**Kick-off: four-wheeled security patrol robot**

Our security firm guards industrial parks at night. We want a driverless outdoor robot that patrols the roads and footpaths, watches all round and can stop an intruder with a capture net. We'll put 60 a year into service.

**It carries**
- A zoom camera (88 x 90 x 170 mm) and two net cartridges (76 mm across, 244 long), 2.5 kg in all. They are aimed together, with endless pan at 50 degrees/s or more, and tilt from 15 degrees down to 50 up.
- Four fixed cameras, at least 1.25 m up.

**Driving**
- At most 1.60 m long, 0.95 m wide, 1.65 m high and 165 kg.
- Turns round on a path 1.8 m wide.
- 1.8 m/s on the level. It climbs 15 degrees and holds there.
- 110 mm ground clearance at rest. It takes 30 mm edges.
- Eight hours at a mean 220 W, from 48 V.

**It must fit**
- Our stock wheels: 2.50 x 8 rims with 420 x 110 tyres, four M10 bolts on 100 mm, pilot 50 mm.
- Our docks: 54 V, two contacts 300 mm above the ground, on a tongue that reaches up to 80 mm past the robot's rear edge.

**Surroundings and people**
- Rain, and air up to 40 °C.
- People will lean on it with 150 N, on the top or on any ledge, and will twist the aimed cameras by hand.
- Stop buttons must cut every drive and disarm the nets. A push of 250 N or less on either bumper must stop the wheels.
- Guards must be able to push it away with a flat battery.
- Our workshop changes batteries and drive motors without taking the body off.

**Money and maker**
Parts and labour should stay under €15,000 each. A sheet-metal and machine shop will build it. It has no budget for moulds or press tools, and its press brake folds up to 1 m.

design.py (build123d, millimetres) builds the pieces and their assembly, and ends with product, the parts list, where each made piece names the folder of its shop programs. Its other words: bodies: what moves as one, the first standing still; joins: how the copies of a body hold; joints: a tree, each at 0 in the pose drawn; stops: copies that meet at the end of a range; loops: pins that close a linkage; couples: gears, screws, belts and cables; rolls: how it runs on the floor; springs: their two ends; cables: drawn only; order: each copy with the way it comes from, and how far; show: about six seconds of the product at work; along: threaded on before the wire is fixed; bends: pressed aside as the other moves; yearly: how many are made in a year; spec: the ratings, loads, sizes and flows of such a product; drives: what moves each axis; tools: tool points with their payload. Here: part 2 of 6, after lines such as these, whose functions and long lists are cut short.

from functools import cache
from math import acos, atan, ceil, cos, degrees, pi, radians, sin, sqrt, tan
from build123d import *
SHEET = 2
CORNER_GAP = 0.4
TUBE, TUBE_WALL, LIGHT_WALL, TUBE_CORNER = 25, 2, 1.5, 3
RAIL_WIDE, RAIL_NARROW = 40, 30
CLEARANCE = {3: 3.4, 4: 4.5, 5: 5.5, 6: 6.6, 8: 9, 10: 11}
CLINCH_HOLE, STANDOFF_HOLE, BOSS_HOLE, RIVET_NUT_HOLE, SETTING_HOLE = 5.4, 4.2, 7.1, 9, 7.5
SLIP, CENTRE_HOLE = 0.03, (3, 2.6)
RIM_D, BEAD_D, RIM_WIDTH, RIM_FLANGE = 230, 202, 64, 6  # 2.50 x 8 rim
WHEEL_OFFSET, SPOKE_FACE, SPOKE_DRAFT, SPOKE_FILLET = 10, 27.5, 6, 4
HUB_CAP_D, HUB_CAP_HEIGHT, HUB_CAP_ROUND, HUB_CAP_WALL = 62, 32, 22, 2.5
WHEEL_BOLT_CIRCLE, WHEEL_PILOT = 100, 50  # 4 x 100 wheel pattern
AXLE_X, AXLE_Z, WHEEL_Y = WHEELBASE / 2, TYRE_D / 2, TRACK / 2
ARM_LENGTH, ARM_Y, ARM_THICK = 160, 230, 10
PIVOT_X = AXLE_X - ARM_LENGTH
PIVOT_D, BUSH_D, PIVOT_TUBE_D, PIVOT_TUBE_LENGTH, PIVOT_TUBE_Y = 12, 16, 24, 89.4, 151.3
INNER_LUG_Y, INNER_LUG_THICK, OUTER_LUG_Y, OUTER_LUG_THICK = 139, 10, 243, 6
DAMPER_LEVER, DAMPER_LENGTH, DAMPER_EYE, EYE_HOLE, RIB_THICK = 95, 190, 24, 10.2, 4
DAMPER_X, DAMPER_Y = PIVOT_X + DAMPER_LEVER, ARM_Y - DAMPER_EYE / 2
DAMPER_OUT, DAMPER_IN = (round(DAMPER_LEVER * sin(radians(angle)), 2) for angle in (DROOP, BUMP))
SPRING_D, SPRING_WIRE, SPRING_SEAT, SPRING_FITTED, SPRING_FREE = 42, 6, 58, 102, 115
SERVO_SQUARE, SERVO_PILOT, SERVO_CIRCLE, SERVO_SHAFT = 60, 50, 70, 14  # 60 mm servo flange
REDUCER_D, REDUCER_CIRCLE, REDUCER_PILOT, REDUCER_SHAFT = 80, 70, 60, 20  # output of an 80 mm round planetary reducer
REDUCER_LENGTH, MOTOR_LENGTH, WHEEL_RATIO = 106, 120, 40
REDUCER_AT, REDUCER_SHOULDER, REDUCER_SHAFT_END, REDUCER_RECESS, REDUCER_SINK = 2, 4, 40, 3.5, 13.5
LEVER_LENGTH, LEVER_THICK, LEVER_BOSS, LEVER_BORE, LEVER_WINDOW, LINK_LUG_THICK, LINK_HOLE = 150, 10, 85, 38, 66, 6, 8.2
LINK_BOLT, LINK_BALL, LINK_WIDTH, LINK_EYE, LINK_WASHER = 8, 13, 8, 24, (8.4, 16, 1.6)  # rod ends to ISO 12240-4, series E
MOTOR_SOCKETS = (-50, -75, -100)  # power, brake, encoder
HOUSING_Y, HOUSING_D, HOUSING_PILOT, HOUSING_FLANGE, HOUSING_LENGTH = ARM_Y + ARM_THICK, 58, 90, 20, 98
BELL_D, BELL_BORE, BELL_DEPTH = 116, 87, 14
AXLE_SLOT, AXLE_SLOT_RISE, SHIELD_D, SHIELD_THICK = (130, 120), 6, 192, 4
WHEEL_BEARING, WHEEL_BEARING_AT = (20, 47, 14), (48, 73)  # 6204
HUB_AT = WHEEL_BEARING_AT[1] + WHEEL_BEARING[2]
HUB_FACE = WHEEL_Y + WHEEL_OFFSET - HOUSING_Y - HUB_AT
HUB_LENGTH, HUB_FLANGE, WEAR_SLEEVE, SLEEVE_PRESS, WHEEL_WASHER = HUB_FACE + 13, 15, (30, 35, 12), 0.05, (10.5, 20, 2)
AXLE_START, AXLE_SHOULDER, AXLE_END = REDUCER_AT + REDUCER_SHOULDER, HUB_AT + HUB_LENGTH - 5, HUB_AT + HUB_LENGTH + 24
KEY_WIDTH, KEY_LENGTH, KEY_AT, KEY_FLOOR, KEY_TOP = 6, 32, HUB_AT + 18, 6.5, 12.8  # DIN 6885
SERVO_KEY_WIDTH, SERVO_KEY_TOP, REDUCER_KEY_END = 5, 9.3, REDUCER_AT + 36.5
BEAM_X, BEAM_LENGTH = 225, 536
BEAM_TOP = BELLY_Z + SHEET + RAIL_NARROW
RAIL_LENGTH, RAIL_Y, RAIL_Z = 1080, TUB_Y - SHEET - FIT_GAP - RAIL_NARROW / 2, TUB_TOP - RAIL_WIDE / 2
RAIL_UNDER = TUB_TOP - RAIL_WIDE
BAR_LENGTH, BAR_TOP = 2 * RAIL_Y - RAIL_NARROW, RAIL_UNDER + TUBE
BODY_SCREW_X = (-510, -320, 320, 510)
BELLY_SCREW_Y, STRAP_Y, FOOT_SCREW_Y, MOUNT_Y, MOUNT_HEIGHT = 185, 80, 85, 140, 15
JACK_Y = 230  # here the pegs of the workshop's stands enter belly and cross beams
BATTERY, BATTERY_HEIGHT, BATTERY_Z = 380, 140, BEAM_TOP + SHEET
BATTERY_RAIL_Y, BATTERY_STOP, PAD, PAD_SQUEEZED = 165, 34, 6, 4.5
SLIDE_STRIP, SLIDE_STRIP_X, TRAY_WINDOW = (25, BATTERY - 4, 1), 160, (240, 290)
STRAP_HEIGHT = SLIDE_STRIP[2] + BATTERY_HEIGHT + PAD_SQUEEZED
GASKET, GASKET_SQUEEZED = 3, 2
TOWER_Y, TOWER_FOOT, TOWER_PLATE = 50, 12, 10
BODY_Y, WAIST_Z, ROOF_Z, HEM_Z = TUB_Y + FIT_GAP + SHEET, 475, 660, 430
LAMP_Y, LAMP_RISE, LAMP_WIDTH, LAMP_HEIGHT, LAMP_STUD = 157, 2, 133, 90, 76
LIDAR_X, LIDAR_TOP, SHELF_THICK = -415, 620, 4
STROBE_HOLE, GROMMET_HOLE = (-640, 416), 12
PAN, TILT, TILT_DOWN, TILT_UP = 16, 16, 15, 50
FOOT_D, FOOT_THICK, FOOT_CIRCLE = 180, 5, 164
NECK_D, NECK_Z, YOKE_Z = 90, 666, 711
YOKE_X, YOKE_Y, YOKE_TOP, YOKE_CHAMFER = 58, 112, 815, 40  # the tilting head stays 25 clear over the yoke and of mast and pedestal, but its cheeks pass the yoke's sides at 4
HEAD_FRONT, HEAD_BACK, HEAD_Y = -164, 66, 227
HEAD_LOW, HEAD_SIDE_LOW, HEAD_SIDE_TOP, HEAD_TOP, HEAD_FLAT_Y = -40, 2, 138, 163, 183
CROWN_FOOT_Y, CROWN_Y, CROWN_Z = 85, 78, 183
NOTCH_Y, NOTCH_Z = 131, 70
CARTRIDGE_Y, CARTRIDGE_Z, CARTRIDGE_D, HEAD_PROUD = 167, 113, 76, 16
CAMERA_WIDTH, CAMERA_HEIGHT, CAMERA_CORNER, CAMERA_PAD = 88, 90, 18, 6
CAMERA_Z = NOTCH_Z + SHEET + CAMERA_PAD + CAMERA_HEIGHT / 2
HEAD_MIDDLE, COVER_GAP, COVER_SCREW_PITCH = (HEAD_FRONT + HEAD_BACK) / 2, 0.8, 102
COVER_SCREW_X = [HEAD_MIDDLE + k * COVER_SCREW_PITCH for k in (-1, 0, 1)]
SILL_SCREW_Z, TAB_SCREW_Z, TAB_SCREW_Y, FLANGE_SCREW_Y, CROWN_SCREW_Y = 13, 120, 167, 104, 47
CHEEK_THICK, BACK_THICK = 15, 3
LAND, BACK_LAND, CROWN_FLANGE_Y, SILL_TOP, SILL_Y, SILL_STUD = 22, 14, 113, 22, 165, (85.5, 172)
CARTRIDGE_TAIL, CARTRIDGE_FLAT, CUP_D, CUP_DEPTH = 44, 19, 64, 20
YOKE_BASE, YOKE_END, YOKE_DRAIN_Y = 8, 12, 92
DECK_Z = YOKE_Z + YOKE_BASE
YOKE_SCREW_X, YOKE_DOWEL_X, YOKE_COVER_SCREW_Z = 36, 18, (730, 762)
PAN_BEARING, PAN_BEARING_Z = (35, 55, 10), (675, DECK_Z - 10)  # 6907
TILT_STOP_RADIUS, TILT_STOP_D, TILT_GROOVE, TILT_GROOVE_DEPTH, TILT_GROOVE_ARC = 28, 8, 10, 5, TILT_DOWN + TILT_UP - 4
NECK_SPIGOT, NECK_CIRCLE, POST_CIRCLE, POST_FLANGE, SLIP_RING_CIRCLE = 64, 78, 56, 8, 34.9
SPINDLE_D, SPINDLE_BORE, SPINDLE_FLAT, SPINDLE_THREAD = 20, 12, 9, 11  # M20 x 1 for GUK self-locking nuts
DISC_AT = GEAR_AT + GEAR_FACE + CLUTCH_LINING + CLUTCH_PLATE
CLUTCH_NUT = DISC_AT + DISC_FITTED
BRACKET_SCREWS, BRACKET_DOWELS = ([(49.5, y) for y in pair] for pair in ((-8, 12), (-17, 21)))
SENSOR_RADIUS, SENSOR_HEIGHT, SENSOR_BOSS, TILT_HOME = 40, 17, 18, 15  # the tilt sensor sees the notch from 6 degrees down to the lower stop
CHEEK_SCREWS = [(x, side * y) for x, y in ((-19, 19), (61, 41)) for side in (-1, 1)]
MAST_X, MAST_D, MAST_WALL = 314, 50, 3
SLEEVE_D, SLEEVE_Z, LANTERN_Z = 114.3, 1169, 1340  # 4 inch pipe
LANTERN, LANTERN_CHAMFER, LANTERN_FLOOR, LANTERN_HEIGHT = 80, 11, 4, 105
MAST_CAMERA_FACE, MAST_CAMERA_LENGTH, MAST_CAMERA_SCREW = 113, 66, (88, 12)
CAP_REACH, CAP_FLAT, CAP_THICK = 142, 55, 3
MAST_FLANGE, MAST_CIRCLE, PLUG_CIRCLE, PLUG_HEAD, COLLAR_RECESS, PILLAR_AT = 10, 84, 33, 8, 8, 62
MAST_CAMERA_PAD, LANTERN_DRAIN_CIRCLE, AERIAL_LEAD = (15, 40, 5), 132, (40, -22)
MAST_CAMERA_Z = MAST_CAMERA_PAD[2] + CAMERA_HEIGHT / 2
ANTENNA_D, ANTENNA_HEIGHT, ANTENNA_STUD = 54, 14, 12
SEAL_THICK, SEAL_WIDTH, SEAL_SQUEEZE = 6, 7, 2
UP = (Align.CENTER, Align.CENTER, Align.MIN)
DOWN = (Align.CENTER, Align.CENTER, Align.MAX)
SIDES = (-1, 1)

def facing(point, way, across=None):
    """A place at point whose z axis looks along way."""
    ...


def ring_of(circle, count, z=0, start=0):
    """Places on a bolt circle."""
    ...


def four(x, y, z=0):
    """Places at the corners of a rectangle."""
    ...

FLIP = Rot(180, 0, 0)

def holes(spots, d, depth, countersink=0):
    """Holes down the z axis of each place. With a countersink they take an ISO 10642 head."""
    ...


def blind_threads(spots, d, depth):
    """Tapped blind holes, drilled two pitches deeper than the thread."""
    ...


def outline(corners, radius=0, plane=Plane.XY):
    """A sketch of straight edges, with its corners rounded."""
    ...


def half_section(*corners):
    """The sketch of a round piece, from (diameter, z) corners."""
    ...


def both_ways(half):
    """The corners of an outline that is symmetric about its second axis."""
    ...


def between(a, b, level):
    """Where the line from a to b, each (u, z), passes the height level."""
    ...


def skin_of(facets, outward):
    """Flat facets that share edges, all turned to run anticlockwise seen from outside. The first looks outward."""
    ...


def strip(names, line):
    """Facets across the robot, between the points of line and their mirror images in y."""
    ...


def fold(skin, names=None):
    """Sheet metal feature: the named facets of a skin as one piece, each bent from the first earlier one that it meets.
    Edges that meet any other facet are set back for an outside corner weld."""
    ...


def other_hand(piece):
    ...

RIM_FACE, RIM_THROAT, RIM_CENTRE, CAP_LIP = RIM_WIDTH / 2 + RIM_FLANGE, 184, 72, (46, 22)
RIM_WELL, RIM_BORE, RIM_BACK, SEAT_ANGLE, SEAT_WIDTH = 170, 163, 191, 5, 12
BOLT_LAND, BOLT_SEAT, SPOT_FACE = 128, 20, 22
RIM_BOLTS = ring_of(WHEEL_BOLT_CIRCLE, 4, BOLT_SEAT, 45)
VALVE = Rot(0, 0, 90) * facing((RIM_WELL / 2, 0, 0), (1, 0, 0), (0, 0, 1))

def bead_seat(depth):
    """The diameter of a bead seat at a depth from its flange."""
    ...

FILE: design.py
def spoke_outline(side):
    """One of a lyre-shaped pair of spokes."""
    with BuildSketch(mode=Mode.PRIVATE) as sketch:
        with BuildLine():
            inner = ThreePointArc(*[(x, side * y) for x, y in ((31, 4), (58, 21), (92, 26))])
            outer = ThreePointArc(*[(x, side * y) for x, y in ((28, 12), (55, 26), (88, 38))])
            Line(inner @ 0, outer @ 0)
            Line(inner @ 1, outer @ 1)
        make_face()
    return sketch.sketch


def make_rim():
    """A stock die-cast wheel. Its spokes widen toward the back, and its bolts bear on spot-faced lands between the pairs."""
    bead, spokes = RIM_WIDTH / 2, [spoke_outline(side) for side in SIDES]
    hump = bead - SEAT_WIDTH
    contour = [(RIM_WELL, 8), (BEAD_D - 4, 13), (BEAD_D, hump - 4), (BEAD_D, hump - 2), (bead_seat(SEAT_WIDTH), hump), (BEAD_D, bead),
               (RIM_D - 4, bead), (RIM_D, bead + 1.5), (RIM_D, RIM_FACE - 2), (RIM_D - 4, RIM_FACE), (RIM_D - 14, RIM_FACE), (BEAD_D - 4, RIM_FACE - 2)]
    face = [(RIM_BACK, SPOKE_FACE + 3), (RIM_THROAT + 2, SPOKE_FACE), (CAP_LIP[0] + 2, SPOKE_FACE), (CAP_LIP[0], SPOKE_FACE - 1), CAP_LIP, (WHEEL_PILOT, CAP_LIP[1])]
    back = [(WHEEL_PILOT, WHEEL_OFFSET + 1), (WHEEL_PILOT + 2, WHEEL_OFFSET), (RIM_BORE, WHEEL_OFFSET), (RIM_BORE, -11), (RIM_BACK, -16), (RIM_BACK, -bead)]
    with BuildPart() as windows:
        with BuildSketch(Plane.XY.offset(SPOKE_FACE)) as plan:
            Circle(RIM_THROAT / 2)
            Circle(RIM_CENTRE / 2, mode=Mode.SUBTRACT)
            with PolarLocations(0, 4):
                add(spokes, mode=Mode.SUBTRACT)
            fillet(plan.vertices(), SPOKE_FILLET)
        extrude(amount=WHEEL_OFFSET - SPOKE_FACE, taper=SPOKE_DRAFT)
        revolve(half_section((RIM_BORE - 1, WHEEL_OFFSET), (RIM_BACK, WHEEL_OFFSET), (RIM_BACK, 18)), Axis.Z, mode=Mode.SUBTRACT)
    with BuildPart() as rim:
        revolve(half_section(*contour, *face, *back, *[(d, -z) for d, z in reversed(contour)]), Axis.Z)
        add(windows.part, mode=Mode.SUBTRACT)
        with BuildSketch(Plane.XY.offset(WHEEL_OFFSET)):
            with PolarLocations(0, 4):
                Polygon((30, 11), (66, 28), (66, 66), (28, 66), (11, 30), align=None)
            Circle(BOLT_LAND / 2, mode=Mode.INTERSECT)
        extrude(amount=BOLT_SEAT + 0.5 - WHEEL_OFFSET)
        holes([spot * FLIP for spot in RIM_BOLTS], SPOT_FACE, 1)
        holes(RIM_BOLTS, CLEARANCE[10], BOLT_SEAT - WHEEL_OFFSET)
        holes([VALVE], 11.3, 8)  # ETRTO valve hole
    return rim.part


def make_hub_cap():
    grip, neck = SPOKE_FACE + 0.4 - CAP_LIP[1], CAP_LIP[0] - 0.4
    with BuildPart() as cap:
        with BuildSketch(Plane.XZ) as section:
            Rectangle(HUB_CAP_D / 2, HUB_CAP_HEIGHT, align=Align.MIN)
            with Locations((0, HUB_CAP_WALL)):
                Rectangle(HUB_CAP_D / 2 - HUB_CAP_WALL, HUB_CAP_HEIGHT - 2 * HUB_CAP_WALL, align=Align.MIN, mode=Mode.SUBTRACT)
            for wall in (0, HUB_CAP_WALL):
                fillet(section.vertices().sort_by_distance((HUB_CAP_D / 2 - wall, HUB_CAP_HEIGHT - wall))[0], HUB_CAP_ROUND - wall)
            Rectangle(neck / 2 - 1.4, HUB_CAP_WALL, align=Align.MIN, mode=Mode.SUBTRACT)
        revolve(axis=Axis.Z)
        revolve(half_section((neck, 0), (neck, -grip), (neck + 1.4, -grip), (neck - 0.8, -grip - 3), (neck - 2.8, -grip - 3), (neck - 2.8, 0)), Axis.Z)
        with PolarLocations(neck / 2, 8):
            Box(6, 5, grip + 3, align=DOWN, mode=Mode.SUBTRACT)
    return cap.part


# ---------------------------------------------------------------- head housing, drawn from the tilt axis

HEAD_HALF = [(NOTCH_Y, NOTCH_Z), (NOTCH_Y, HEAD_LOW), (HEAD_FLAT_Y, HEAD_LOW), (HEAD_Y, HEAD_SIDE_LOW), (HEAD_Y, HEAD_SIDE_TOP),
             (HEAD_FLAT_Y, HEAD_TOP), (CROWN_FOOT_Y, HEAD_TOP), (CROWN_Y, CROWN_Z)]
CARTRIDGE_SCREWS = [Pos(side * 12, 0) for side in SIDES]
CAMERA_SCREW_X = (-130, -60)
POD_WALLS = [facing((0, side * (NOTCH_Y + SHEET), 0), (0, side, 0), (0, 0, 1)) for side in SIDES]
PAN_SENSOR, TILT_SENSOR = (Rot(0, 0, turn) * Pos(-SENSOR_RADIUS, 0) for turn in (0, 90 - TILT_HOME))
TILT_NOTCH, TILT_STOP = Rot(0, 0, -90), Rot(0, 0, (TILT_UP - TILT_DOWN) / 2) * Pos(-TILT_STOP_RADIUS, 0)
BOTH_PODS = [Pos(2 * HEAD_MIDDLE, 0) * Rot(0, 0, 180), Pos()]
SILL_STUDS = [Pos(HEAD_MIDDLE + side * SILL_STUD[0], SILL_STUD[1], HEAD_LOW) for side in SIDES]
# The screws of the covers, on their outer faces
SILL_SCREWS = [facing((x, HEAD_Y, SILL_SCREW_Z), (0, 1, 0)) for x in COVER_SCREW_X]
TAB_SCREWS = [facing((0, HEAD_Y, TAB_SCREW_Z), (0, 1, 0)), Pos(0, TAB_SCREW_Y, HEAD_TOP)]
FLANGE_SCREWS = [Pos(COVER_SCREW_X[0], side * FLANGE_SCREW_Y, HEAD_TOP) for side in SIDES]
CROWN_SCREWS = [Pos(0, side * CROWN_SCREW_Y, CROWN_Z) for side in SIDES]
LANDS = [Pos(x, 0) for x in COVER_SCREW_X[::2]]


def head_skin(line, outward, gap=0):
    """Facets from the face plate to the back plate through (y, z) corners."""
    front, back = HEAD_FRONT + SHEET + gap, HEAD_BACK - SHEET - gap
    return skin_of({k + 1: [(front, *a), (front, *b), (back, *b), (back, *a)] for k, (a, b) in enumerate(zip(line, line[1:]))}, outward)


def make_head_face():
    with BuildPart() as plate:
        with BuildSketch():
            add(outline(both_ways(HEAD_HALF), 2))
            with Locations(*[(side * CARTRIDGE_Y, CARTRIDGE_Z) for side in SIDES]):
                Circle(CARTRIDGE_D / 2 + 0.3, mode=Mode.SUBTRACT)
            with Locations((0, CAMERA_Z)):
                RectangleRounded(CAMERA_WIDTH + 1, CAMERA_HEIGHT + 1, CAMERA_CORNER, mode=Mode.SUBTRACT)
        extrude(amount=SHEET)
    return plate.part


def make_head_back():
    with BuildPart() as plate:
        extrude(outline(both_ways(HEAD_HALF), 2), BACK_THICK)
        holes([Pos(side * CARTRIDGE_Y, CARTRIDGE_Z, BACK_THICK) * spot for side in SIDES for spot in CARTRIDGE_SCREWS], CLEARANCE[5], BACK_THICK)
    return plate.part


def make_head_tray():
    """Both pods are open from the side, so that the tilt joint goes in straight."""
    with BuildPart() as tray:
        fold(head_skin(both_ways(HEAD_HALF[2::-1]), (0, 0, -1)), [3, 2, 1, 4, 5])
        holes(POD_WALLS, 32, SHEET)
        holes([wall * Pos(spot) for wall in POD_WALLS for spot in CHEEK_SCREWS] + [POD_WALLS[0] * Pos(spot) for spot in BRACKET_DOWELS], 5, SHEET)
        holes([POD_WALLS[0] * Pos(spot) for spot in BRACKET_SCREWS], 6, SHEET)
        holes([POD_WALLS[0] * TILT_SENSOR], 4, SHEET)
        holes([POD_WALLS[0] * TILT_STOP], CLEARANCE[TILT_STOP_D], SHEET)
        holes([Pos(x, side * (NOTCH_Y + HEAD_FLAT_Y) / 2, HEAD_LOW + SHEET) for x in (HEAD_FRONT + 10, HEAD_BACK - 10) for side in SIDES], 4, SHEET)  # drains
        holes([pod * spot * FLIP for pod in BOTH_PODS for spot in SILL_STUDS], 4, SHEET)
        holes([Pos(x, 0, NOTCH_Z + SHEET) for x in CAMERA_SCREW_X], CLEARANCE[5], SHEET)
    return tray.part


def make_pod_sill():
    """The pod's lower corner. Its slots go under the nuts of two flush studs in the tray's floor"""
    knee, floor = (HEAD_Y - SHEET, HEAD_SIDE_LOW - 1), HEAD_LOW + SHEET
    with BuildPart() as sill:
        fold(head_skin([(knee[0], SILL_TOP), knee, (between(knee, HEAD_HALF[2], floor), floor), (SILL_Y, floor)], (0, 1, 0), CORNER_GAP), [2, 1, 3])
        holes(SILL_SCREWS, CLINCH_HOLE, 2 * SHEET)
        with BuildSketch(*[Plane(spot * Pos(0, -5, SHEET)) for spot in SILL_STUDS]):
            SlotCenterToCenter(10, CLEARANCE[4], rotation=90)
        extrude(amount=SHEET, mode=Mode.SUBTRACT)
    return sill.part


def make_head_crown():
    """Its flanges lie under the side covers."""
    low = HEAD_TOP - SHEET
    with BuildPart() as crown:
        fold(head_skin(both_ways([(CROWN_FLANGE_Y, low), (between(*HEAD_HALF[-2:], low), low), HEAD_HALF[-1]]), (0, 0, 1), COVER_GAP), [3, 2, 1, 4, 5])
        holes(FLANGE_SCREWS, CLINCH_HOLE, 2 * SHEET)
        holes([land * spot for land in LANDS for spot in CROWN_SCREWS], CLEARANCE[4], SHEET)
    return crown.part


@cache
def make_head_cover_left():
    line = [(-y, z) for y, z in (*HEAD_HALF[3:6], (CROWN_FOOT_Y + 2.5, HEAD_TOP))]
    with BuildPart() as cover:
        fold(head_skin(line, (0, -1, 0), COVER_GAP))
        holes([BOTH_PODS[0] * spot for spot in SILL_SCREWS] + [LANDS[0] * Rot(0, 0, 180) * spot for spot in TAB_SCREWS] + FLANGE_SCREWS[:1], CLEARANCE[4], SHEET)
    return cover.part


def make_head_cover_right():
    return other_hand(make_head_cover_left())


def cover_land(width, nuts=()):
    """A strip inside the face or the back plate, on which the edge of a side cover is bedded"""
    slope = atan((HEAD_TOP - HEAD_SIDE_TOP) / (HEAD_Y - HEAD_FLAT_Y))
    line = [(HEAD_Y - SHEET, SILL_TOP + 0.5), (HEAD_Y - SHEET, HEAD_SIDE_TOP - SHEET * tan(pi / 4 - slope / 2)),
            (HEAD_FLAT_Y - SHEET * tan(slope / 2), HEAD_TOP - SHEET), (CROWN_FLANGE_Y + 0.5, HEAD_TOP - SHEET)]
    facets = {k + 1: [(-width / 2, *a), (-width / 2, *b), (width / 2, *b), (width / 2, *a)] for k, (a, b) in enumerate(zip(line, line[1:]))}
    with BuildPart() as land:
        fold(skin_of(facets, (0, 1, 0)))
        if nuts:
            holes(nuts, CLINCH_HOLE, 2 * SHEET)
    return land.part


def make_cover_tab():
    return cover_land(LAND, TAB_SCREWS)


def make_cover_land():
    return cover_land(BACK_LAND)


def make_crown_land():
    """The strip under each end of the crown"""
    with BuildPart() as land:
        with Locations((0, 0, CROWN_Z - SHEET)):
            Box(LAND, 2 * CROWN_Y - 7, SHEET, align=DOWN)
        holes(CROWN_SCREWS, CLINCH_HOLE, 2 * SHEET)
    return land.part


def make_cartridge_cup():
    """Its cone catches the cartridge's tail, and its flat turns the tapped holes to the screws"""
    bore, flat_at = CARTRIDGE_TAIL + 0.4, CARTRIDGE_FLAT + 0.2
    with BuildPart() as cup:
        revolve(half_section((bore, 0), (CUP_D, 0), (CUP_D, CUP_DEPTH), (CUP_D - 4, CUP_DEPTH), (bore, CUP_DEPTH / 2)), Axis.Z)
        extrude(outline([(flat_at, 0), (flat_at + 4, 0), (flat_at + 4, CUP_DEPTH / 2), (flat_at, CUP_DEPTH / 2 - 4)], plane=Plane.YZ), 13, both=True)
    return cup.part


YOKE_COVER_SCREWS = [facing((YOKE_X, side * (YOKE_Y - YOKE_END / 2), z - YOKE_Z), (1, 0, 0)) for side in SIDES for z in YOKE_COVER_SCREW_Z]


def make_yoke_cover():
    top = YOKE_TOP - YOKE_Z
    line = [(x, -YOKE_Y, z) for x, z in ((YOKE_X, 0), (YOKE_X, top - YOKE_CHAMFER), (YOKE_X - YOKE_CHAMFER, top), (CORNER_GAP / 2, top))]
    with BuildPart() as cover:
        fold(skin_of(strip(["face", "chamfer", "top"], line), (1, 0, 0)))
        holes(YOKE_COVER_SCREWS, CLEARANCE[4], SHEET)
    return cover.part


def make_seam_strip():
    """Bonded under the top of one yoke cover; the other cover is bedded on it"""
    with BuildPart() as lap:
        Box(LAND, 2 * (YOKE_Y - YOKE_END) - CORNER_GAP, SHEET, align=DOWN)
    return lap.part


def make_neck():
    shoulder, top, seat = YOKE_Z - NECK_Z, DECK_Z - NECK_Z, PAN_BEARING[1]
    low, high = PAN_BEARING_Z[0] + PAN_BEARING[2] - NECK_Z, PAN_BEARING_Z[1] - NECK_Z
    with BuildPart() as neck:
        revolve(half_section((seat + 2, 0), (NECK_D - 2, 0), (NECK_D, 1), (NECK_D, shoulder - 0.5), (NECK_D - 1, shoulder), (NECK_SPIGOT - SLIP, shoulder),
                             (NECK_SPIGOT - SLIP, top - 0.5), (NECK_SPIGOT - 1, top), (seat + 1, top), (seat, top - 0.5), (seat, high),
                             (seat - 5, high), (seat - 5, low), (seat, low), (seat, 1)), Axis.Z)
        blind_threads(ring_of(NECK_CIRCLE, 4, shoulder, 45), 4, 10)
    return neck.part


def make_head_foot():
    with BuildPart() as foot:
        Cylinder(FOOT_D / 2, FOOT_THICK, align=UP)
        holes([Pos(0, 0, FOOT_THICK)], 40.5, FOOT_THICK)
        holes(ring_of(FOOT_CIRCLE, 8, FOOT_THICK), CLEARANCE[5], FOOT_THICK)
        holes(ring_of(POST_CIRCLE, 4, FOOT_THICK, 45), CLEARANCE[5], FOOT_THICK, countersink=11.2)
    return foot.part


# ---------------------------------------------------------------- mast

MAST_FOOT_Z = ROOF_Z - SHEET
MAST_LENGTH = SLEEVE_Z + COLLAR_RECESS - PLUG_HEAD - MAST_FOOT_Z - 3
COLLAR_RIM, COLLAR_HEIGHT, COLLAR_BOSS = 4, 16, (70, 6)
QUARTERS = [Rot(0, 0, 90 * k) for k in range(4)]
MAST_CAMERA_SCREWS = [quarter * Pos(MAST_CAMERA_SCREW[0], side * MAST_CAMERA_SCREW[1]) for quarter in QUARTERS for side in SIDES]
HUB_SCREWS = [Pos(side * 27, side * 27) for side in SIDES]


def round_tube(d, wall, length):
    with BuildPart() as tube:
        with BuildSketch():
            Circle(d / 2)
            Circle(d / 2 - wall, mode=Mode.SUBTRACT)
        extrude(amount=length)
    return tube.part


def make_mast_tube():
    return round_tube(MAST_D, MAST_WALL, MAST_LENGTH)


def make_mast_sleeve():
    return round_tube(SLEEVE_D, MAST_WALL, LANTERN_Z - SLEEVE_Z - COLLAR_RIM)


def make_mast_collar():
    spigot, (boss, drop) = SLEEVE_D - 2 * MAST_WALL - 0.5, COLLAR_BOSS
    with BuildPart() as collar:
        revolve(half_section((MAST_D + 1, 0), (MAST_D + 1, 1 - drop), (MAST_D + 3, -drop), (boss - 6, -drop), (boss, 3 - drop), (boss, 0),
                             (SLEEVE_D - 3, 0), (SLEEVE_D, 1.5), (SLEEVE_D, COLLAR_RIM), (spigot, COLLAR_RIM), (spigot, COLLAR_HEIGHT - 1),
                             (spigot - 2, COLLAR_HEIGHT), (21, COLLAR_HEIGHT), (20, COLLAR_HEIGHT - 0.5), (20, COLLAR_RECESS), (MAST_D, COLLAR_RECESS), (MAST_D, 0.5)), Axis.Z)
        holes(ring_of(PLUG_CIRCLE, 4, COLLAR_HEIGHT), CLEARANCE[5], COLLAR_HEIGHT)
    return collar.part


def make_lantern_floor():
    quarter = [(LANTERN, -LANTERN + LANTERN_CHAMFER), (LANTERN, -24), (MAST_CAMERA_SCREW[0] + 9, -21),
               (MAST_CAMERA_SCREW[0] + 9, 21), (LANTERN, 24), (LANTERN, LANTERN - LANTERN_CHAMFER)]
    with BuildPart() as floor:
        extrude(outline([tuple((turn * Pos(corner)).position)[:2] for turn in QUARTERS for corner in quarter], 3), LANTERN_FLOOR)
        holes([Pos(0, 0, LANTERN_FLOOR)], 46, LANTERN_FLOOR)
        holes([Pos(0, 0, LANTERN_FLOOR) * spot for spot in MAST_CAMERA_SCREWS], CLEARANCE[5], LANTERN_FLOOR)
        holes([Pos(0, 0, LANTERN_FLOOR) * spot for spot in HUB_SCREWS], 3, LANTERN_FLOOR)
        holes(four(PILLAR_AT, PILLAR_AT, LANTERN_FLOOR), CLEARANCE[4], LANTERN_FLOOR)
        holes([Pos(*AERIAL_LEAD, LANTERN_FLOOR)], GROMMET_HOLE, LANTERN_FLOOR)
        holes(ring_of(LANTERN_DRAIN_CIRCLE, 4, LANTERN_FLOOR, 45), 4, LANTERN_FLOOR)  # drains outside the sleeve
    return floor.part


def make_lantern_wall():
    """One side and one corner of the mast housing."""
    flat, top = LANTERN - LANTERN_CHAMFER, LANTERN_HEIGHT - GASKET_SQUEEZED
    line = [(flat, -LANTERN), (LANTERN, -flat), (LANTERN, flat), (flat, LANTERN), (-flat, LANTERN)]
    facets = {k + 1: [(*a, 0), (*b, 0), (*b, top), (*a, top)] for k, (a, b) in enumerate(zip(line, line[1:]))}
    with BuildPart() as wall:
        fold(skin_of(facets, (1, 0, 0)), [2, 3])
        with BuildSketch(Plane.YZ.offset(LANTERN)):
            with Locations((0, MAST_CAMERA_Z)):
                RectangleRounded(CAMERA_WIDTH + 1, CAMERA_HEIGHT + 1, CAMERA_CORNER)
        extrude(amount=-SHEET, mode=Mode.SUBTRACT)
    return wall.part


def make_mast_cap():
    half = [(CAP_FLAT, -CAP_REACH), (CAP_REACH, -CAP_FLAT), (CAP_REACH, CAP_FLAT), (CAP_FLAT, CAP_REACH)]
    with BuildPart() as cap:
        extrude(outline(both_ways(half), 3), CAP_THICK)
        holes(four(PILLAR_AT, PILLAR_AT, CAP_THICK), CLEARANCE[4], CAP_THICK)
        holes([Pos(0, 0, CAP_THICK)], ANTENNA_STUD + 0.5, CAP_THICK)
    return cap.part


def make_cap_gasket():
    """Bonded under the cap, which stops on its pillars and presses it a third deep onto the walls"""
    flat = LANTERN - LANTERN_CHAMFER
    walls = outline(both_ways([(flat, -LANTERN), (LANTERN, -flat), (LANTERN, flat), (flat, LANTERN)]))
    with BuildPart() as foam:
        with BuildSketch():
            offset(walls, 4)
            offset(walls, -6, mode=Mode.SUBTRACT)
        extrude(amount=GASKET)
    return foam.part


def make_mast_camera_pad():
    """Lifts a mast camera, so that wall and seal close all round it"""
    length, width, thick = MAST_CAMERA_PAD
    with BuildPart() as pad:
        with BuildSketch():
            RectangleRounded(length, width, 3)
        extrude(amount=thick)
        holes([Pos(0, side * MAST_CAMERA_SCREW[1], thick) for side in SIDES], CLEARANCE[5], thick)
    return pad.part


def make_camera_seal():
    with BuildPart() as foam:
        with BuildSketch():
            for more, mode in ((SEAL_WIDTH - SEAL_SQUEEZE, Mode.ADD), (-SEAL_SQUEEZE, Mode.SUBTRACT)):
                RectangleRounded(CAMERA_WIDTH + 2 * more, CAMERA_HEIGHT + 2 * more, CAMERA_CORNER + more, mode=mode)
        extrude(amount=SEAL_THICK)
    return foam.part


def make_cartridge_seal():
    bore = CARTRIDGE_D - 2 * SEAL_SQUEEZE
    return sleeve(bore, bore + 2 * SEAL_WIDTH, SEAL_THICK, 0)


# ---------------------------------------------------------------- bought units that show

def camera(length, screws):
    """A weatherproof camera that looks along z, with its face at z = 0 and tapped holes underneath."""
    with BuildPart() as case:
        with BuildSketch():
            RectangleRounded(CAMERA_WIDTH, CAMERA_HEIGHT, CAMERA_CORNER)
        extrude(amount=-length)
        fillet(case.edges().filter_by(Plane.XY), 3)
        with BuildSketch():
            RectangleRounded(CAMERA_WIDTH - 12, CAMERA_HEIGHT - 12, CAMERA_CORNER - 6)
            Circle(23, mode=Mode.SUBTRACT)
            with Locations((-22, 24), (22, 24)):
                Circle(5, mode=Mode.SUBTRACT)
        extrude(amount=-1.5, mode=Mode.SUBTRACT)
        Cone(10, 19, 5, align=DOWN, mode=Mode.SUBTRACT)
        holes(screws, 5, 10)
    return case.part


ZOOM_LENGTH = 170
ZOOM_HOLES = [facing((0, -CAMERA_HEIGHT / 2, HEAD_FRONT - HEAD_PROUD - x), (0, -1, 0)) for x in CAMERA_SCREW_X]
MAST_CAMERA_HOLES = [facing((side * MAST_CAMERA_SCREW[1], -CAMERA_HEIGHT / 2, MAST_CAMERA_SCREW[0] - MAST_CAMERA_FACE), (0, -1, 0)) for side in SIDES]
CARTRIDGE_LENGTH = HEAD_BACK - SHEET - HEAD_FRONT + HEAD_PROUD


def make_zoom_camera():
    return camera(ZOOM_LENGTH, ZOOM_HOLES)


def make_mast_camera():
    return camera(MAST_CAMERA_LENGTH, MAST_CAMERA_HOLES)


def make_net_cartridge():
    end = CARTRIDGE_LENGTH
    with BuildPart() as case:
        revolve(half_section((0, 0), (CARTRIDGE_TAIL - 3, 0), (CARTRIDGE_TAIL, 1.5), (CARTRIDGE_TAIL, 130), (CARTRIDGE_D, 190), (CARTRIDGE_D, end - 2),
                             (CARTRIDGE_D - 3, end), (CARTRIDGE_D - 9, end), (CARTRIDGE_D - 9, end - 2), (0, end - 2)), Axis.Z)
        with Locations((0, CARTRIDGE_FLAT)):
            Box(CARTRIDGE_TAIL, 5, 12, align=(Align.CENTER, Align.MIN, Align.MIN), mode=Mode.SUBTRACT)
        holes([spot * FLIP for spot in CARTRIDGE_SCREWS], 5, 12)
    return case.part


def make_cartridge_cap():
    with BuildPart() as cap:
        Cylinder(CARTRIDGE_D / 2 - 4.5, 3, align=UP)
        chamfer(cap.edges().sort_by(Axis.Z)[-1], 0.8)
    return cap.part


LIDAR_HEIGHT, LIDAR_SCREWS = LIDAR_TOP - BAR_TOP - SHELF_THICK, four(30, 35)


def make_lidar():
    top = LIDAR_HEIGHT
    with BuildPart() as lidar:
        with BuildSketch():
            RectangleRounded(102, 104, 10)
        extrude(amount=76)
        revolve(half_section((0, 76), (101, 76), (101, top - 60), (95, top - 55), (68, top - 55), (88, top - 28), (95, top - 28),
                             (95, top - 5), (88, top), (62, top), (60, top - 1), (0, top - 1)), Axis.Z)
        holes([spot * FLIP for spot in LIDAR_SCREWS], 5, 10)
    return lidar.part


def make_lamp():
    with BuildPart() as lamp:
        with BuildSketch():
            RectangleRounded(2 * LAMP_STUD + 14, LAMP_HEIGHT + 10, 6)
        extrude(amount=-3)
        with BuildSketch():
            RectangleRounded(LAMP_WIDTH + 3, LAMP_HEIGHT + 3, 8)
        extrude(amount=-24)
        with BuildSketch():
            RectangleRounded(LAMP_WIDTH - 4, LAMP_HEIGHT - 4, 5)
        extrude(amount=-5, mode=Mode.SUBTRACT)
        holes([Pos(side * LAMP_STUD, 0) for side in SIDES], CLEARANCE[4], 3)
    return lamp.part

def make_lamp_lens():
    """The fluted optic over the lamp's eight LEDs."""
    with BuildPart() as lens:
        with BuildSketch():
            RectangleRounded(LAMP_WIDTH - 4, LAMP_HEIGHT - 4, 5)
        extrude(amount=-5)
        with GridLocations(0, 8, 1, 10):
            Box(LAMP_WIDTH - 14, 2.5, 0.8, align=DOWN, mode=Mode.SUBTRACT)
        with GridLocations(30, 48, 4, 2):
            Cone(6, 3, 3)
    return lens.part


# ---------------------------------------------------------------- frame and tower

def box_tube(wide, high, wall, length, drilled):
    """Hollow section along z, centred on the origin, with holes for rivet nuts: (way of the face, z)."""
    with BuildPart() as tube:
        with BuildSketch():
            RectangleRounded(wide, high, TUBE_CORNER)
            RectangleRounded(wide - 2 * wall, high - 2 * wall, TUBE_CORNER - wall, mode=Mode.SUBTRACT)
        extrude(amount=length / 2, both=True)
        for (i, j), z in drilled:
            holes([facing((i * wide / 2, j * high / 2, z), (i, j, 0))], RIVET_NUT_HOLE, wall)
    return tube.part


TOP_FACE, UNDER_FACE, SIDE_FACE = (0, 1), (0, -1), (1, 0)
TOWER_TOP = ROOF_Z - SHEET - TOWER_PLATE
TOWER_LEG_X = (-BEAM_X, DAMPER_X)
SECTIONS = {
    "Cross beam": (RAIL_WIDE, RAIL_NARROW, TUBE_WALL, BEAM_LENGTH, [(face, side * y) for face, y in ((TOP_FACE, STRAP_Y), (UNDER_FACE, BELLY_SCREW_Y), (UNDER_FACE, JACK_Y)) for side in SIDES]),
    "Battery rail": (TUBE, TUBE, LIGHT_WALL, 2 * BEAM_X - RAIL_WIDE, [(UNDER_FACE, 0)]),
    "Frame post": (TUBE, TUBE, TUBE_WALL, RAIL_UNDER - BEAM_TOP, [(SIDE_FACE, 0)]),
    "Top rail": (RAIL_NARROW, RAIL_WIDE, LIGHT_WALL, RAIL_LENGTH, [(SIDE_FACE, x) for x in BODY_SCREW_X]),
    "Box bar": (TUBE, TUBE, LIGHT_WALL, BAR_LENGTH, [(TOP_FACE, side * y) for y in (FOOT_SCREW_Y, MOUNT_Y) for side in SIDES]),
    "Damper bar": (TUBE, TUBE, TUBE_WALL, BAR_LENGTH, [(TOP_FACE, side * FOOT_SCREW_Y) for side in SIDES]),
    "Tower leg": (TUBE, TUBE, TUBE_WALL, TOWER_TOP - TUBE - BAR_TOP - TOWER_FOOT, [(SIDE_FACE, 0)]),
    "Tower bar": (TUBE, TUBE, TUBE_WALL, DAMPER_X + BEAM_X + TUBE + 10, [])}


def make_cross_beam():
    return box_tube(*SECTIONS["Cross beam"])


def make_battery_rail():
    return box_tube(*SECTIONS["Battery rail"])


def make_frame_post():
    return box_tube(*SECTIONS["Frame post"])


def make_top_rail():
    return box_tube(*SECTIONS["Top rail"])


def make_box_bar():
    return box_tube(*SECTIONS["Box bar"])


def make_damper_bar():
    return box_tube(*SECTIONS["Damper bar"])


def make_tower_leg():
    return box_tube(*SECTIONS["Tower leg"])


def make_tower_bar():
    return box_tube(*SECTIONS["Tower bar"])


def pivot_lug(thick, bore, heel_x, heel_height):
    """Drawn from the pivot; it sits on the top and the side of a cross beam."""
    side, top, heel = BEAM_X + RAIL_WIDE / 2 - PIVOT_X, BEAM_TOP - AXLE_Z, heel_x - PIVOT_X
    with BuildPart() as lug:
        with BuildSketch() as plan:
            Polygon((heel, top), (side, top), (side, top - 22), (side + 12, top - 22), (17, top), (17, 17), (-12, 17), (heel, top + heel_height), align=None)
            fillet(plan.vertices().group_by(Axis.Y)[-1], 14)
            Circle(bore / 2, mode=Mode.SUBTRACT)
        extrude(amount=thick)
    return lug.part


def make_inner_pivot_lug():
    return pivot_lug(INNER_LUG_THICK, 10, BEAM_X - 15, 8)


def make_outer_pivot_lug():
    """Its heel butts on the frame post."""
    return pivot_lug(OUTER_LUG_THICK, PIVOT_D, BEAM_X + TUBE / 2, 40)


def make_damper_lug():
    top = RAIL_UNDER - AXLE_Z - DAMPER_LENGTH
    with BuildPart() as lug:
        with BuildSketch() as plan:
            Polygon((-10, top), (-15, top - 8), (-15, -15), (15, -15), (15, top - 8), (10, top), align=None)
            fillet(plan.vertices().group_by(Axis.Y)[0], 12)
            Circle(EYE_HOLE / 2, mode=Mode.SUBTRACT)
        extrude(amount=RIB_THICK)
    return lug.part


def make_link_lug():
    """Drawn from its eye, which stands plumb over the arm's pivot; its foot butts on the frame post."""
    foot = BEAM_X + TUBE / 2 - PIVOT_X
    with BuildPart() as lug:
        with BuildSketch() as plan:
            Polygon((foot, -22), (LINK_EYE / 2, -11), (LINK_EYE / 2, 11), (foot, 22), align=None)
            fillet(plan.vertices().group_by(Axis.X)[-1], 10)
            Circle(LINK_HOLE / 2, mode=Mode.SUBTRACT)
        extrude(amount=LINK_LUG_THICK)
    return lug.part


def make_tower_foot():
    with BuildPart() as foot:
        with BuildSketch():
            RectangleRounded(TUBE + 3, 2 * FOOT_SCREW_Y + 26, 4)
        extrude(amount=TOWER_FOOT)
        holes([Pos(0, side * FOOT_SCREW_Y, TOWER_FOOT) for side in SIDES], SETTING_HOLE, TOWER_FOOT)
    return foot.part


def make_head_plate():
    with BuildPart() as plate:
        Cylinder(FOOT_D / 2 + 2, TOWER_PLATE, align=UP)
        holes([Pos(0, 0, TOWER_PLATE)], 74, TOWER_PLATE)
        holes(ring_of(FOOT_CIRCLE, 8, TOWER_PLATE), 5, TOWER_PLATE)
    return plate.part


def make_mast_plate():
    with BuildPart() as plate:
        with BuildSketch():
            RectangleRounded(108, 2 * TOWER_Y + TUBE + 12, 8)
        extrude(amount=TOWER_PLATE)
        holes([Pos(0, 0, TOWER_PLATE)], 30, TOWER_PLATE)
        holes(ring_of(MAST_CIRCLE, 6, TOWER_PLATE), 6, TOWER_PLATE)
    return plate.part


def make_mast_flange():
    with BuildPart() as flange:
        Cylinder(MAST_CIRCLE / 2 + 10, MAST_FLANGE, align=UP)
        holes([Pos(0, 0, MAST_FLANGE)], MAST_D + 0.4, MAST_FLANGE)
        holes(ring_of(MAST_CIRCLE, 6, MAST_FLANGE), CLEARANCE[6], MAST_FLANGE)
    return flange.part


PLUG_SHANK = 16


def make_mast_plug():
    shank, head = MAST_D - 2 * MAST_WALL - 0.5, MAST_D - 0.1
    with BuildPart() as plug:
        revolve(half_section((21, -PLUG_SHANK), (shank - 1, -PLUG_SHANK), (shank, 0.5 - PLUG_SHANK), (shank, 0), (head, 0), (head, PLUG_HEAD - 1),
                             (head - 2, PLUG_HEAD), (21, PLUG_HEAD), (20, PLUG_HEAD - 0.5), (20, 0.5 - PLUG_SHANK)), Axis.Z)
        blind_threads(ring_of(PLUG_CIRCLE, 4, PLUG_HEAD), 5, 14)
    return plug.part


TRAY_SCREWS = [Pos(x, BATTERY / 2 + 20) for x in (-135, -45, 45, 135)]


def make_battery_tray():
    """The battery slides in from the right on two plastic strips, under the straps' pads and up to the lip."""
    half, tongue, lip, mouth = BATTERY / 2 - 7, BEAM_X + RAIL_WIDE / 2 - 4, -BATTERY / 2 - SHEET, BATTERY / 2 + BATTERY_STOP
    floor = [(x, y, 0) for x, y in both_ways([(half, lip), (half, -STRAP_Y - 25), (tongue, -STRAP_Y - 25), (tongue, STRAP_Y + 25), (half, STRAP_Y + 25), (half, mouth)])]
    with BuildPart() as tray:
        fold(skin_of({"floor": floor, "lip": [(i * half, lip, z) for i, z in ((-1, 0), (1, 0), (1, 22), (-1, 22))]}, (0, 0, -1)))
        holes(four(BEAM_X, STRAP_Y, SHEET), SETTING_HOLE, SHEET)
        holes([Pos(0, 0, SHEET) * spot for spot in TRAY_SCREWS], CLINCH_HOLE, SHEET)
        with BuildSketch():
            RectangleRounded(*TRAY_WINDOW, 25)
        extrude(amount=SHEET, mode=Mode.SUBTRACT)
    return tray.part


def make_battery_strap():
    leg, top = BATTERY / 2 + SHEET + 0.5, STRAP_HEIGHT + SHEET
    line = [(x, -20, z) for x, z in ((BEAM_X + 16, SHEET), (leg, SHEET), (leg, top), (leg - 40, top))]
    with BuildPart() as strap:
        fold(skin_of(strip(["foot", "leg", "hook"], line), (0, 0, 1)))
        holes([Pos(BEAM_X, 0, SHEET)], SETTING_HOLE, SHEET)
    return strap.part


def make_battery_pad():
    with BuildPart() as pad:
        with BuildSketch():
            RectangleRounded(20, 20, 3)
        extrude(amount=-PAD)
    return pad.part


def make_slide_strip():
    with BuildPart() as tape:
        Box(*SLIDE_STRIP, align=UP)
    return tape.part


def make_battery_stop():
    """Drawn from the middle of the tray's floor."""
    face = BATTERY / 2
    line = [(face + BATTERY_STOP, 0), (face, 0), (face, 20)]
    facets = {name: [(-150, *a), (-150, *b), (150, *b), (150, *a)] for name, a, b in zip(("foot", "upright"), line, line[1:])}
    with BuildPart() as stop:
        fold(skin_of(facets, (0, 0, -1)))
        holes([Pos(0, 0, SHEET) * spot for spot in TRAY_SCREWS], CLEARANCE[5], SHEET)
    return stop.part


def make_lidar_shelf():
    bar = -DAMPER_X - LIDAR_X
    with BuildPart() as shelf:
        extrude(outline([(x, y) for y, x in both_ways([(50, -50), (FOOT_SCREW_Y + 14, bar - 14), (FOOT_SCREW_Y + 14, bar + 13)])], 6), SHELF_THICK)
        holes([Pos(0, 0, SHELF_THICK) * spot for spot in LIDAR_SCREWS], CLEARANCE[5], SHELF_THICK)
        holes([Pos(bar, side * FOOT_SCREW_Y, SHELF_THICK) for side in SIDES], CLEARANCE[6], SHELF_THICK)
    return shelf.part


# ---------------------------------------------------------------- swing arms and wheel drives, z outward

SERVO_HOLES, REDUCER_HOLES, HOUSING_HOLES = ring_of(SERVO_CIRCLE, 4, start=45), ring_of(REDUCER_CIRCLE, 4, start=45), four(27, 44)


def tapered_link(near, far, length):
    """The sketch of a link round two eyes of those radii."""
    lean = acos((near - far) / length)
    a, b = Vector(cos(lean), sin(lean)) * near, Vector(length, 0) + Vector(cos(lean), sin(lean)) * far
    with BuildSketch(mode=Mode.PRIVATE) as sketch:
        with BuildLine():
            Line(a, b)
            ThreePointArc(b, (length + far, 0), (b.X, -b.Y))
            Line((b.X, -b.Y), (a.X, -a.Y))
            ThreePointArc((a.X, -a.Y), (-near, 0), a)
        make_face()
    return sketch.sketch


ARM_SCREWS = [Pos(ARM_LENGTH, 0, ARM_THICK) * Rot(0, 0, 90) * spot for spot in HOUSING_HOLES]


def arm_blank():
    with BuildPart() as plate:
        extrude(tapered_link(25, 44, ARM_LENGTH), ARM_THICK)
        with Locations((ARM_LENGTH, 0)):
            Cylinder(BELL_D / 2, ARM_THICK, align=UP)
        holes([FLIP], PIVOT_TUBE_D + 0.2, ARM_THICK)
        holes([Pos(ARM_LENGTH, 0) * FLIP], HOUSING_PILOT, ARM_THICK)
    return plate.part


def make_arm_plate():
    """The axle housing is piloted in its eye, through which the reducer passes freely."""
    blank = arm_blank()
    with BuildPart() as plate:
        add(blank)
        holes([Pos(DAMPER_LEVER, 0, ARM_THICK)], 10, ARM_THICK)
        holes(ARM_SCREWS, 6, ARM_THICK)
    return plate.part


def lever_blank():
    with BuildPart() as lever:
        extrude(tapered_link(20, LINK_EYE / 2, LEVER_LENGTH), LEVER_THICK)
        Cylinder(LEVER_BOSS / 2, LEVER_THICK, align=UP)
        holes([FLIP], LEVER_BORE, LEVER_THICK)
    return lever.part


def make_torque_lever():
    """Piloted and screwed on the reducer's face, it stands up through the window of the axle housing."""
    top, blank = Pos(0, 0, LEVER_THICK), lever_blank()
    with BuildPart() as lever:
        add(blank)
        holes([FLIP], REDUCER_PILOT, REDUCER_RECESS)
        holes([top * spot for spot in REDUCER_HOLES], CLEARANCE[6], LEVER_THICK, countersink=REDUCER_SINK)
        holes([top * Pos(LEVER_LENGTH, 0)], LINK_HOLE, LEVER_THICK)
    return lever.part


def make_link_rod():
    """Two rod ends in a hexagon turnbuckle, locked at the arm's length."""
    with BuildPart() as rod:
        with BuildSketch(Plane.YZ.offset(ARM_LENGTH / 2)):
            RegularPolygon(6.5, 6, major_radius=False)
        extrude(amount=ARM_LENGTH / 2 - 26, both=True)
        with Locations(Pos(ARM_LENGTH / 2, 0) * Rot(0, 90, 0)):
            Cylinder(LINK_BOLT / 2, ARM_LENGTH - LINK_EYE + 3)
        with Locations((0, 0), (ARM_LENGTH, 0)):
            Cylinder(LINK_EYE / 2, LINK_WIDTH - 2)
            Sphere(LINK_BALL / 2 + SLIP, mode=Mode.SUBTRACT)
    return rod.part


def make_link_ball():
    with BuildPart() as ball:
        Sphere(LINK_BALL / 2)
        Cylinder(LINK_BALL, LINK_WIDTH, mode=Mode.INTERSECT)
        Cylinder(LINK_BOLT / 2 + SLIP, LINK_WIDTH, mode=Mode.SUBTRACT)
    return ball.part


def make_arm_rib():
    with BuildPart() as rib:
        extrude(tapered_link(22, 15, DAMPER_LEVER), RIB_THICK)
        holes([Pos(0, 0, RIB_THICK)], PIVOT_TUBE_D + 0.2, RIB_THICK)
        holes([Pos(DAMPER_LEVER, 0, RIB_THICK)], EYE_HOLE, RIB_THICK)
    return rib.part


def sleeve(bore, outside, length, edge=0.3):
    with BuildPart() as ring:
        with BuildSketch(Plane.XZ) as section:
            with Locations((bore / 2, 0)):
                Rectangle((outside - bore) / 2, length, align=Align.MIN)
            if edge:
                chamfer(section.vertices(), edge)
        revolve(axis=Axis.Z)
    return ring.part


def make_pivot_tube():
    return sleeve(BUSH_D, PIVOT_TUBE_D, PIVOT_TUBE_LENGTH, 0.5)


BEARING_GAP = WHEEL_BEARING_AT[1] - WHEEL_BEARING_AT[0] - WHEEL_BEARING[2]


def make_bearing_spacer():
    return sleeve(WHEEL_BEARING[0] + 0.5, 27, BEARING_GAP)


def make_housing_spacer():
    """Keeps the outer rings apart; it is a little short, so that the axle nut doesn't load the balls."""
    return sleeve(41, WHEEL_BEARING[1] - 0.2, BEARING_GAP - 0.1)


CIRCLIP_GROOVE = (49.5, 1.85)  # DIN 472 for a 47 mm bore


def make_axle_housing():
    """Its bell reaches over the torque lever, with a window in which the lever stands clear through the arm's whole travel."""
    end, seat, pilot = HOUSING_LENGTH, WHEEL_BEARING[1], HOUSING_PILOT - SLIP
    groove, groove_end = CIRCLIP_GROOVE[0], HUB_AT + CIRCLIP_GROOVE[1]
    with BuildPart() as housing:
        revolve(half_section((BELL_BORE + 0.6, -4), (pilot - 1, -4), (pilot, -3.5), (pilot, 0), (BELL_D - 1, 0), (BELL_D, 0.5), (BELL_D, HOUSING_FLANGE - 0.5),
                             (BELL_D - 1, HOUSING_FLANGE), (BELL_BORE, HOUSING_FLANGE), (HOUSING_D, HOUSING_FLANGE + 9), (HOUSING_D, end - 1), (HOUSING_D - 2, end),
                             (seat + 1, end), (seat, end - 1), (seat, groove_end), (groove, groove_end), (groove, HUB_AT), (seat, HUB_AT), (seat, WHEEL_BEARING_AT[0]),
                             (40, WHEEL_BEARING_AT[0]), (40, BELL_DEPTH + 12), (BELL_BORE - 10, BELL_DEPTH), (BELL_BORE, BELL_DEPTH), (BELL_BORE, -3.7)), Axis.Z)
        with Locations((0, 0, BELL_DEPTH)):
            Box(BELL_D, LEVER_WINDOW, 2 * BELL_DEPTH, align=(Align.MIN, Align.CENTER, Align.MAX), mode=Mode.SUBTRACT)
        holes([Pos(0, 0, HOUSING_FLANGE) * spot for spot in HOUSING_HOLES], CLEARANCE[6], HOUSING_FLANGE)
    return housing.part


def make_splash_shield():
    """Stretched onto the axle housing, it covers the slot in the tub through the whole of the wheel's travel."""
    return sleeve(HOUSING_D - 2, SHIELD_D, SHIELD_THICK, 0)


AXLE_HEAD, AXLE_BORE_END, AXLE_CHIP_ROOM, AXLE_RELIEF = 34, REDUCER_AT + REDUCER_SHAFT_END, 26, (13, 4)


def make_axle():
    """A bolt through it draws the reducer's shaft in, up to its shoulder."""
    seat, collar, relief = WHEEL_BEARING[0], WHEEL_BEARING_AT[0], AXLE_SHOULDER + AXLE_RELIEF[1]
    with BuildPart() as axle:
        revolve(half_section((REDUCER_SHAFT + 1, AXLE_START), (AXLE_HEAD - 1, AXLE_START), (AXLE_HEAD, AXLE_START + 0.5), (AXLE_HEAD, collar - 1), (28, collar - 1),
                             (28, collar), (seat, collar), (seat, HUB_AT), (seat - SLIP, HUB_AT + 1), (seat - SLIP, AXLE_SHOULDER - 0.5), (seat - 1, AXLE_SHOULDER),
                             (AXLE_RELIEF[0], AXLE_SHOULDER), (AXLE_RELIEF[0], relief), (16, relief), (16, AXLE_END - 1.5), (13, AXLE_END), (CLEARANCE[6], AXLE_END),
                             (CLEARANCE[6], AXLE_BORE_END + 1), (REDUCER_SHAFT, AXLE_BORE_END + 1), (REDUCER_SHAFT, AXLE_BORE_END),
                             (AXLE_CHIP_ROOM, AXLE_BORE_END), (AXLE_CHIP_ROOM, REDUCER_KEY_END), (REDUCER_SHAFT, REDUCER_KEY_END), (REDUCER_SHAFT, AXLE_START + 0.5)), Axis.Z)
        with Locations((0, 0, AXLE_START)):
            Box(KEY_TOP, KEY_WIDTH, REDUCER_KEY_END - AXLE_START, align=(Align.MIN, Align.CENTER, Align.MIN), mode=Mode.SUBTRACT)
        with BuildSketch(Plane.YZ.offset(KEY_FLOOR)):
            with Locations((0, KEY_AT)):
                SlotOverall(KEY_LENGTH, KEY_WIDTH, rotation=90)
        extrude(amount=KEY_WIDTH, mode=Mode.SUBTRACT)
    return axle.part


HUB_WINDOW, HUB_WINDOWS = 25, ring_of(84, 4, HUB_FACE)


def make_wheel_hub():
    """The seal runs on a hardened sleeve that is pressed on its neck, H6/u6, up to the flange."""
    bore, neck, back, pilot, step = WHEEL_BEARING[0], WEAR_SLEEVE[0] + SLEEVE_PRESS, HUB_FACE - HUB_FLANGE, WHEEL_PILOT - 0.1, HUB_FACE + 8
    with BuildPart() as hub:
        revolve(half_section((bore + 1, 0), (28.5, 0), (neck, 1), (neck, back), (118, back), (120, back + 1), (120, HUB_FACE - 1), (118, HUB_FACE), (pilot, HUB_FACE),
                             (pilot, step - 1), (pilot - 2, step), (36, step), (36, HUB_LENGTH - 0.5), (35, HUB_LENGTH), (bore + 1, HUB_LENGTH),
                             (bore, HUB_LENGTH - 0.5), (bore, 0.5)), Axis.Z)
        Box(KEY_TOP, KEY_WIDTH, HUB_LENGTH, align=(Align.MIN, Align.CENTER, Align.MIN), mode=Mode.SUBTRACT)
        holes(ring_of(WHEEL_BOLT_CIRCLE, 4, HUB_FACE, 45), 10, HUB_FLANGE)
        holes(HUB_WINDOWS, HUB_WINDOW, HUB_FLANGE)
    return hub.part


def make_spring():
    return sleeve(SPRING_D - 2 * SPRING_WIRE, SPRING_D, SPRING_FITTED, 0)


PISTON_AT, PISTON, EYE_SLEEVE = 95, 8, 15


def damper_eye(z):
    with Locations(Pos(0, 0, z) * Rot(90, 0, 0)):
        Cylinder(12, DAMPER_EYE - 1)
        Cylinder((EYE_SLEEVE + 0.1) / 2, DAMPER_EYE, mode=Mode.SUBTRACT)


def make_eye_sleeve():
    """The bolt clamps this sleeve, and the damper's eye turns on it."""
    return sleeve(10.1, EYE_SLEEVE, DAMPER_EYE, 0.2)


def make_damper_body():
    low, high = PISTON_AT - DAMPER_IN, PISTON_AT + PISTON + DAMPER_OUT
    with BuildPart() as body:
        revolve(half_section((0, 8), (14, 8), (14, 14), (22, 18), (22, SPRING_SEAT - 5), (SPRING_D + 2, SPRING_SEAT - 3), (SPRING_D + 2, SPRING_SEAT), (29, SPRING_SEAT),
                             (28, SPRING_SEAT + 5), (22, SPRING_SEAT + 5), (22, high + 14), (10.1, high + 14), (10.1, high), (18, high), (18, low), (0, low)), Axis.Z)
        damper_eye(0)
    return body.part


def make_damper_rod():
    seat = SPRING_SEAT + SPRING_FITTED
    with BuildPart() as rod:
        revolve(half_section((0, PISTON_AT), (17.9, PISTON_AT), (17.9, PISTON_AT + PISTON), (10, PISTON_AT + PISTON), (10, seat - 5), (28, seat - 5), (29, seat),
                             (SPRING_D + 2, seat), (SPRING_D + 2, seat + 3), (14, seat + 6), (14, DAMPER_LENGTH - 8), (0, DAMPER_LENGTH - 8)), Axis.Z)
        damper_eye(DAMPER_LENGTH)
    return rod.part


def shaft_key(width, top, start, end, play=0, mode=Mode.ADD):
    """The key of a motor's or reducer's shaft, or with play its keyway."""
    with Locations((0, 0, start)):
        Box(top - 0.3 + play, width, end - start, align=(Align.MIN, Align.CENTER, Align.MIN), mode=mode)


def make_reducer_case():
    pilot, adapter = REDUCER_PILOT - SLIP, 26 - REDUCER_LENGTH
    with BuildPart() as case:
        revolve(half_section((0, 3), (pilot - 1, 3), (pilot, 2.5), (pilot, 0), (REDUCER_D, 0), (REDUCER_D, adapter), (0, adapter)), Axis.Z)
        with BuildSketch(Plane.XY.offset(-REDUCER_LENGTH)):
            RectangleRounded(SERVO_SQUARE, SERVO_SQUARE, 4)
        extrude(amount=REDUCER_LENGTH + adapter)
        revolve(half_section((0, 3), (25.1, 3), (25.1, -1.9), (40.1, -1.9), (40.1, 7.9 - REDUCER_LENGTH), (24, 7.9 - REDUCER_LENGTH), (24, 4 - REDUCER_LENGTH),
                             (SERVO_PILOT, 4 - REDUCER_LENGTH), (SERVO_PILOT, -REDUCER_LENGTH), (0, -REDUCER_LENGTH)), Axis.Z, mode=Mode.SUBTRACT)
        holes(REDUCER_HOLES, 6, 12)
        holes([Pos(0, 0, -REDUCER_LENGTH) * spot * FLIP for spot in SERVO_HOLES], 5, 14)
    return case.part


def make_reducer_output():
    shaft = REDUCER_SHAFT - SLIP
    with BuildPart() as carrier:
        revolve(half_section((0, -60), (40, -60), (40, -2), (25, -2), (25, REDUCER_SHOULDER), (shaft, REDUCER_SHOULDER), (shaft, REDUCER_SHAFT_END - 0.5),
                             (REDUCER_SHAFT - 1, REDUCER_SHAFT_END), (0, REDUCER_SHAFT_END)), Axis.Z)
        shaft_key(KEY_WIDTH, KEY_TOP, 8, 36)
        holes([Pos(0, 0, REDUCER_SHAFT_END)], 6, 16)  # centre thread to DIN 332
    return carrier.part


def make_reducer_input():
    mouth, floor = 8 - REDUCER_LENGTH, 32 - REDUCER_LENGTH
    with BuildPart() as sun:
        revolve(half_section((0, -60.1), (40, -60.1), (40, mouth), (SERVO_SHAFT, mouth), (SERVO_SHAFT, floor), (0, floor)), Axis.Z)
        shaft_key(SERVO_KEY_WIDTH, SERVO_KEY_TOP, mouth, floor, 0.3, Mode.SUBTRACT)
    return sun.part


def make_wheel_motor():
    with BuildPart() as motor:
        with BuildSketch():
            RectangleRounded(SERVO_SQUARE, SERVO_SQUARE, 4)
        extrude(amount=-8)
        with BuildSketch() as stack:
            Rectangle(SERVO_SQUARE, SERVO_SQUARE)
            chamfer(stack.vertices(), 18)
        extrude(amount=-MOTOR_LENGTH)
        Cylinder((SERVO_PILOT - SLIP) / 2, 3, align=UP)
        with Locations(*[facing((SERVO_SQUARE / 2, 0, z), (1, 0, 0)) for z in MOTOR_SOCKETS]):
            Cylinder(9, 14, align=UP)
        revolve(half_section((0, 3), (SERVO_SHAFT + 0.1, 3), (SERVO_SHAFT + 0.1, -9.9), (30.2, -9.9), (30.2, -95.1), (0, -95.1)), Axis.Z, mode=Mode.SUBTRACT)
        holes(SERVO_HOLES, CLEARANCE[5], 8)
    return motor.part


def make_wheel_rotor():
    with BuildPart() as rotor:
        revolve(half_section((0, -95), (30, -95), (30, -10), (SERVO_SHAFT - SLIP, -10), (SERVO_SHAFT - SLIP, 29.5), (SERVO_SHAFT - 1, 30), (0, 30)), Axis.Z)
        shaft_key(SERVO_KEY_WIDTH, SERVO_KEY_TOP, 10, 28)
    return rotor.part


def make_tyre_valve():
    with BuildPart() as valve:
        revolve(half_section((0, 2), (14, 2), (14, 0), (11.3, 0), (11.3, -3.8), (12.6, -3.8), (12.6, -5), (8, -16), (8, -22), (0, -22)), Axis.Z)
        with Locations(facing((0, 0, -18), (1, 0, 0))):
            Cylinder(3.8, 24, align=UP)
    return valve.part


# ---------------------------------------------------------------- pan and tilt drives

def threaded_end(start, way):
    """Corners of an M20 x 1 end that runs from start along way, to its bore."""
    end = start + way * SPINDLE_THREAD
    return [(SPINDLE_D, end - way * 0.8), (SPINDLE_D - 1.6, end), (SPINDLE_BORE + 2, end), (SPINDLE_BORE, end - way)]


def flat(spot):
    """A seat for a set screw on a spindle, across the x axis of spot."""
    with Locations(spot * Pos(SPINDLE_FLAT, 0)):
        Box(2, SPINDLE_D, FLAT_WIDTH, align=(Align.MIN, Align.CENTER, Align.CENTER), mode=Mode.SUBTRACT)


def clutch_end(start):
    """Corners of the end of a spindle that carries a slip clutch."""
    return [(SPINDLE_D - SLIP, start + DISC_AT - 1), (SPINDLE_D, start + DISC_AT), *threaded_end(start + CLUTCH_NUT, 1)]
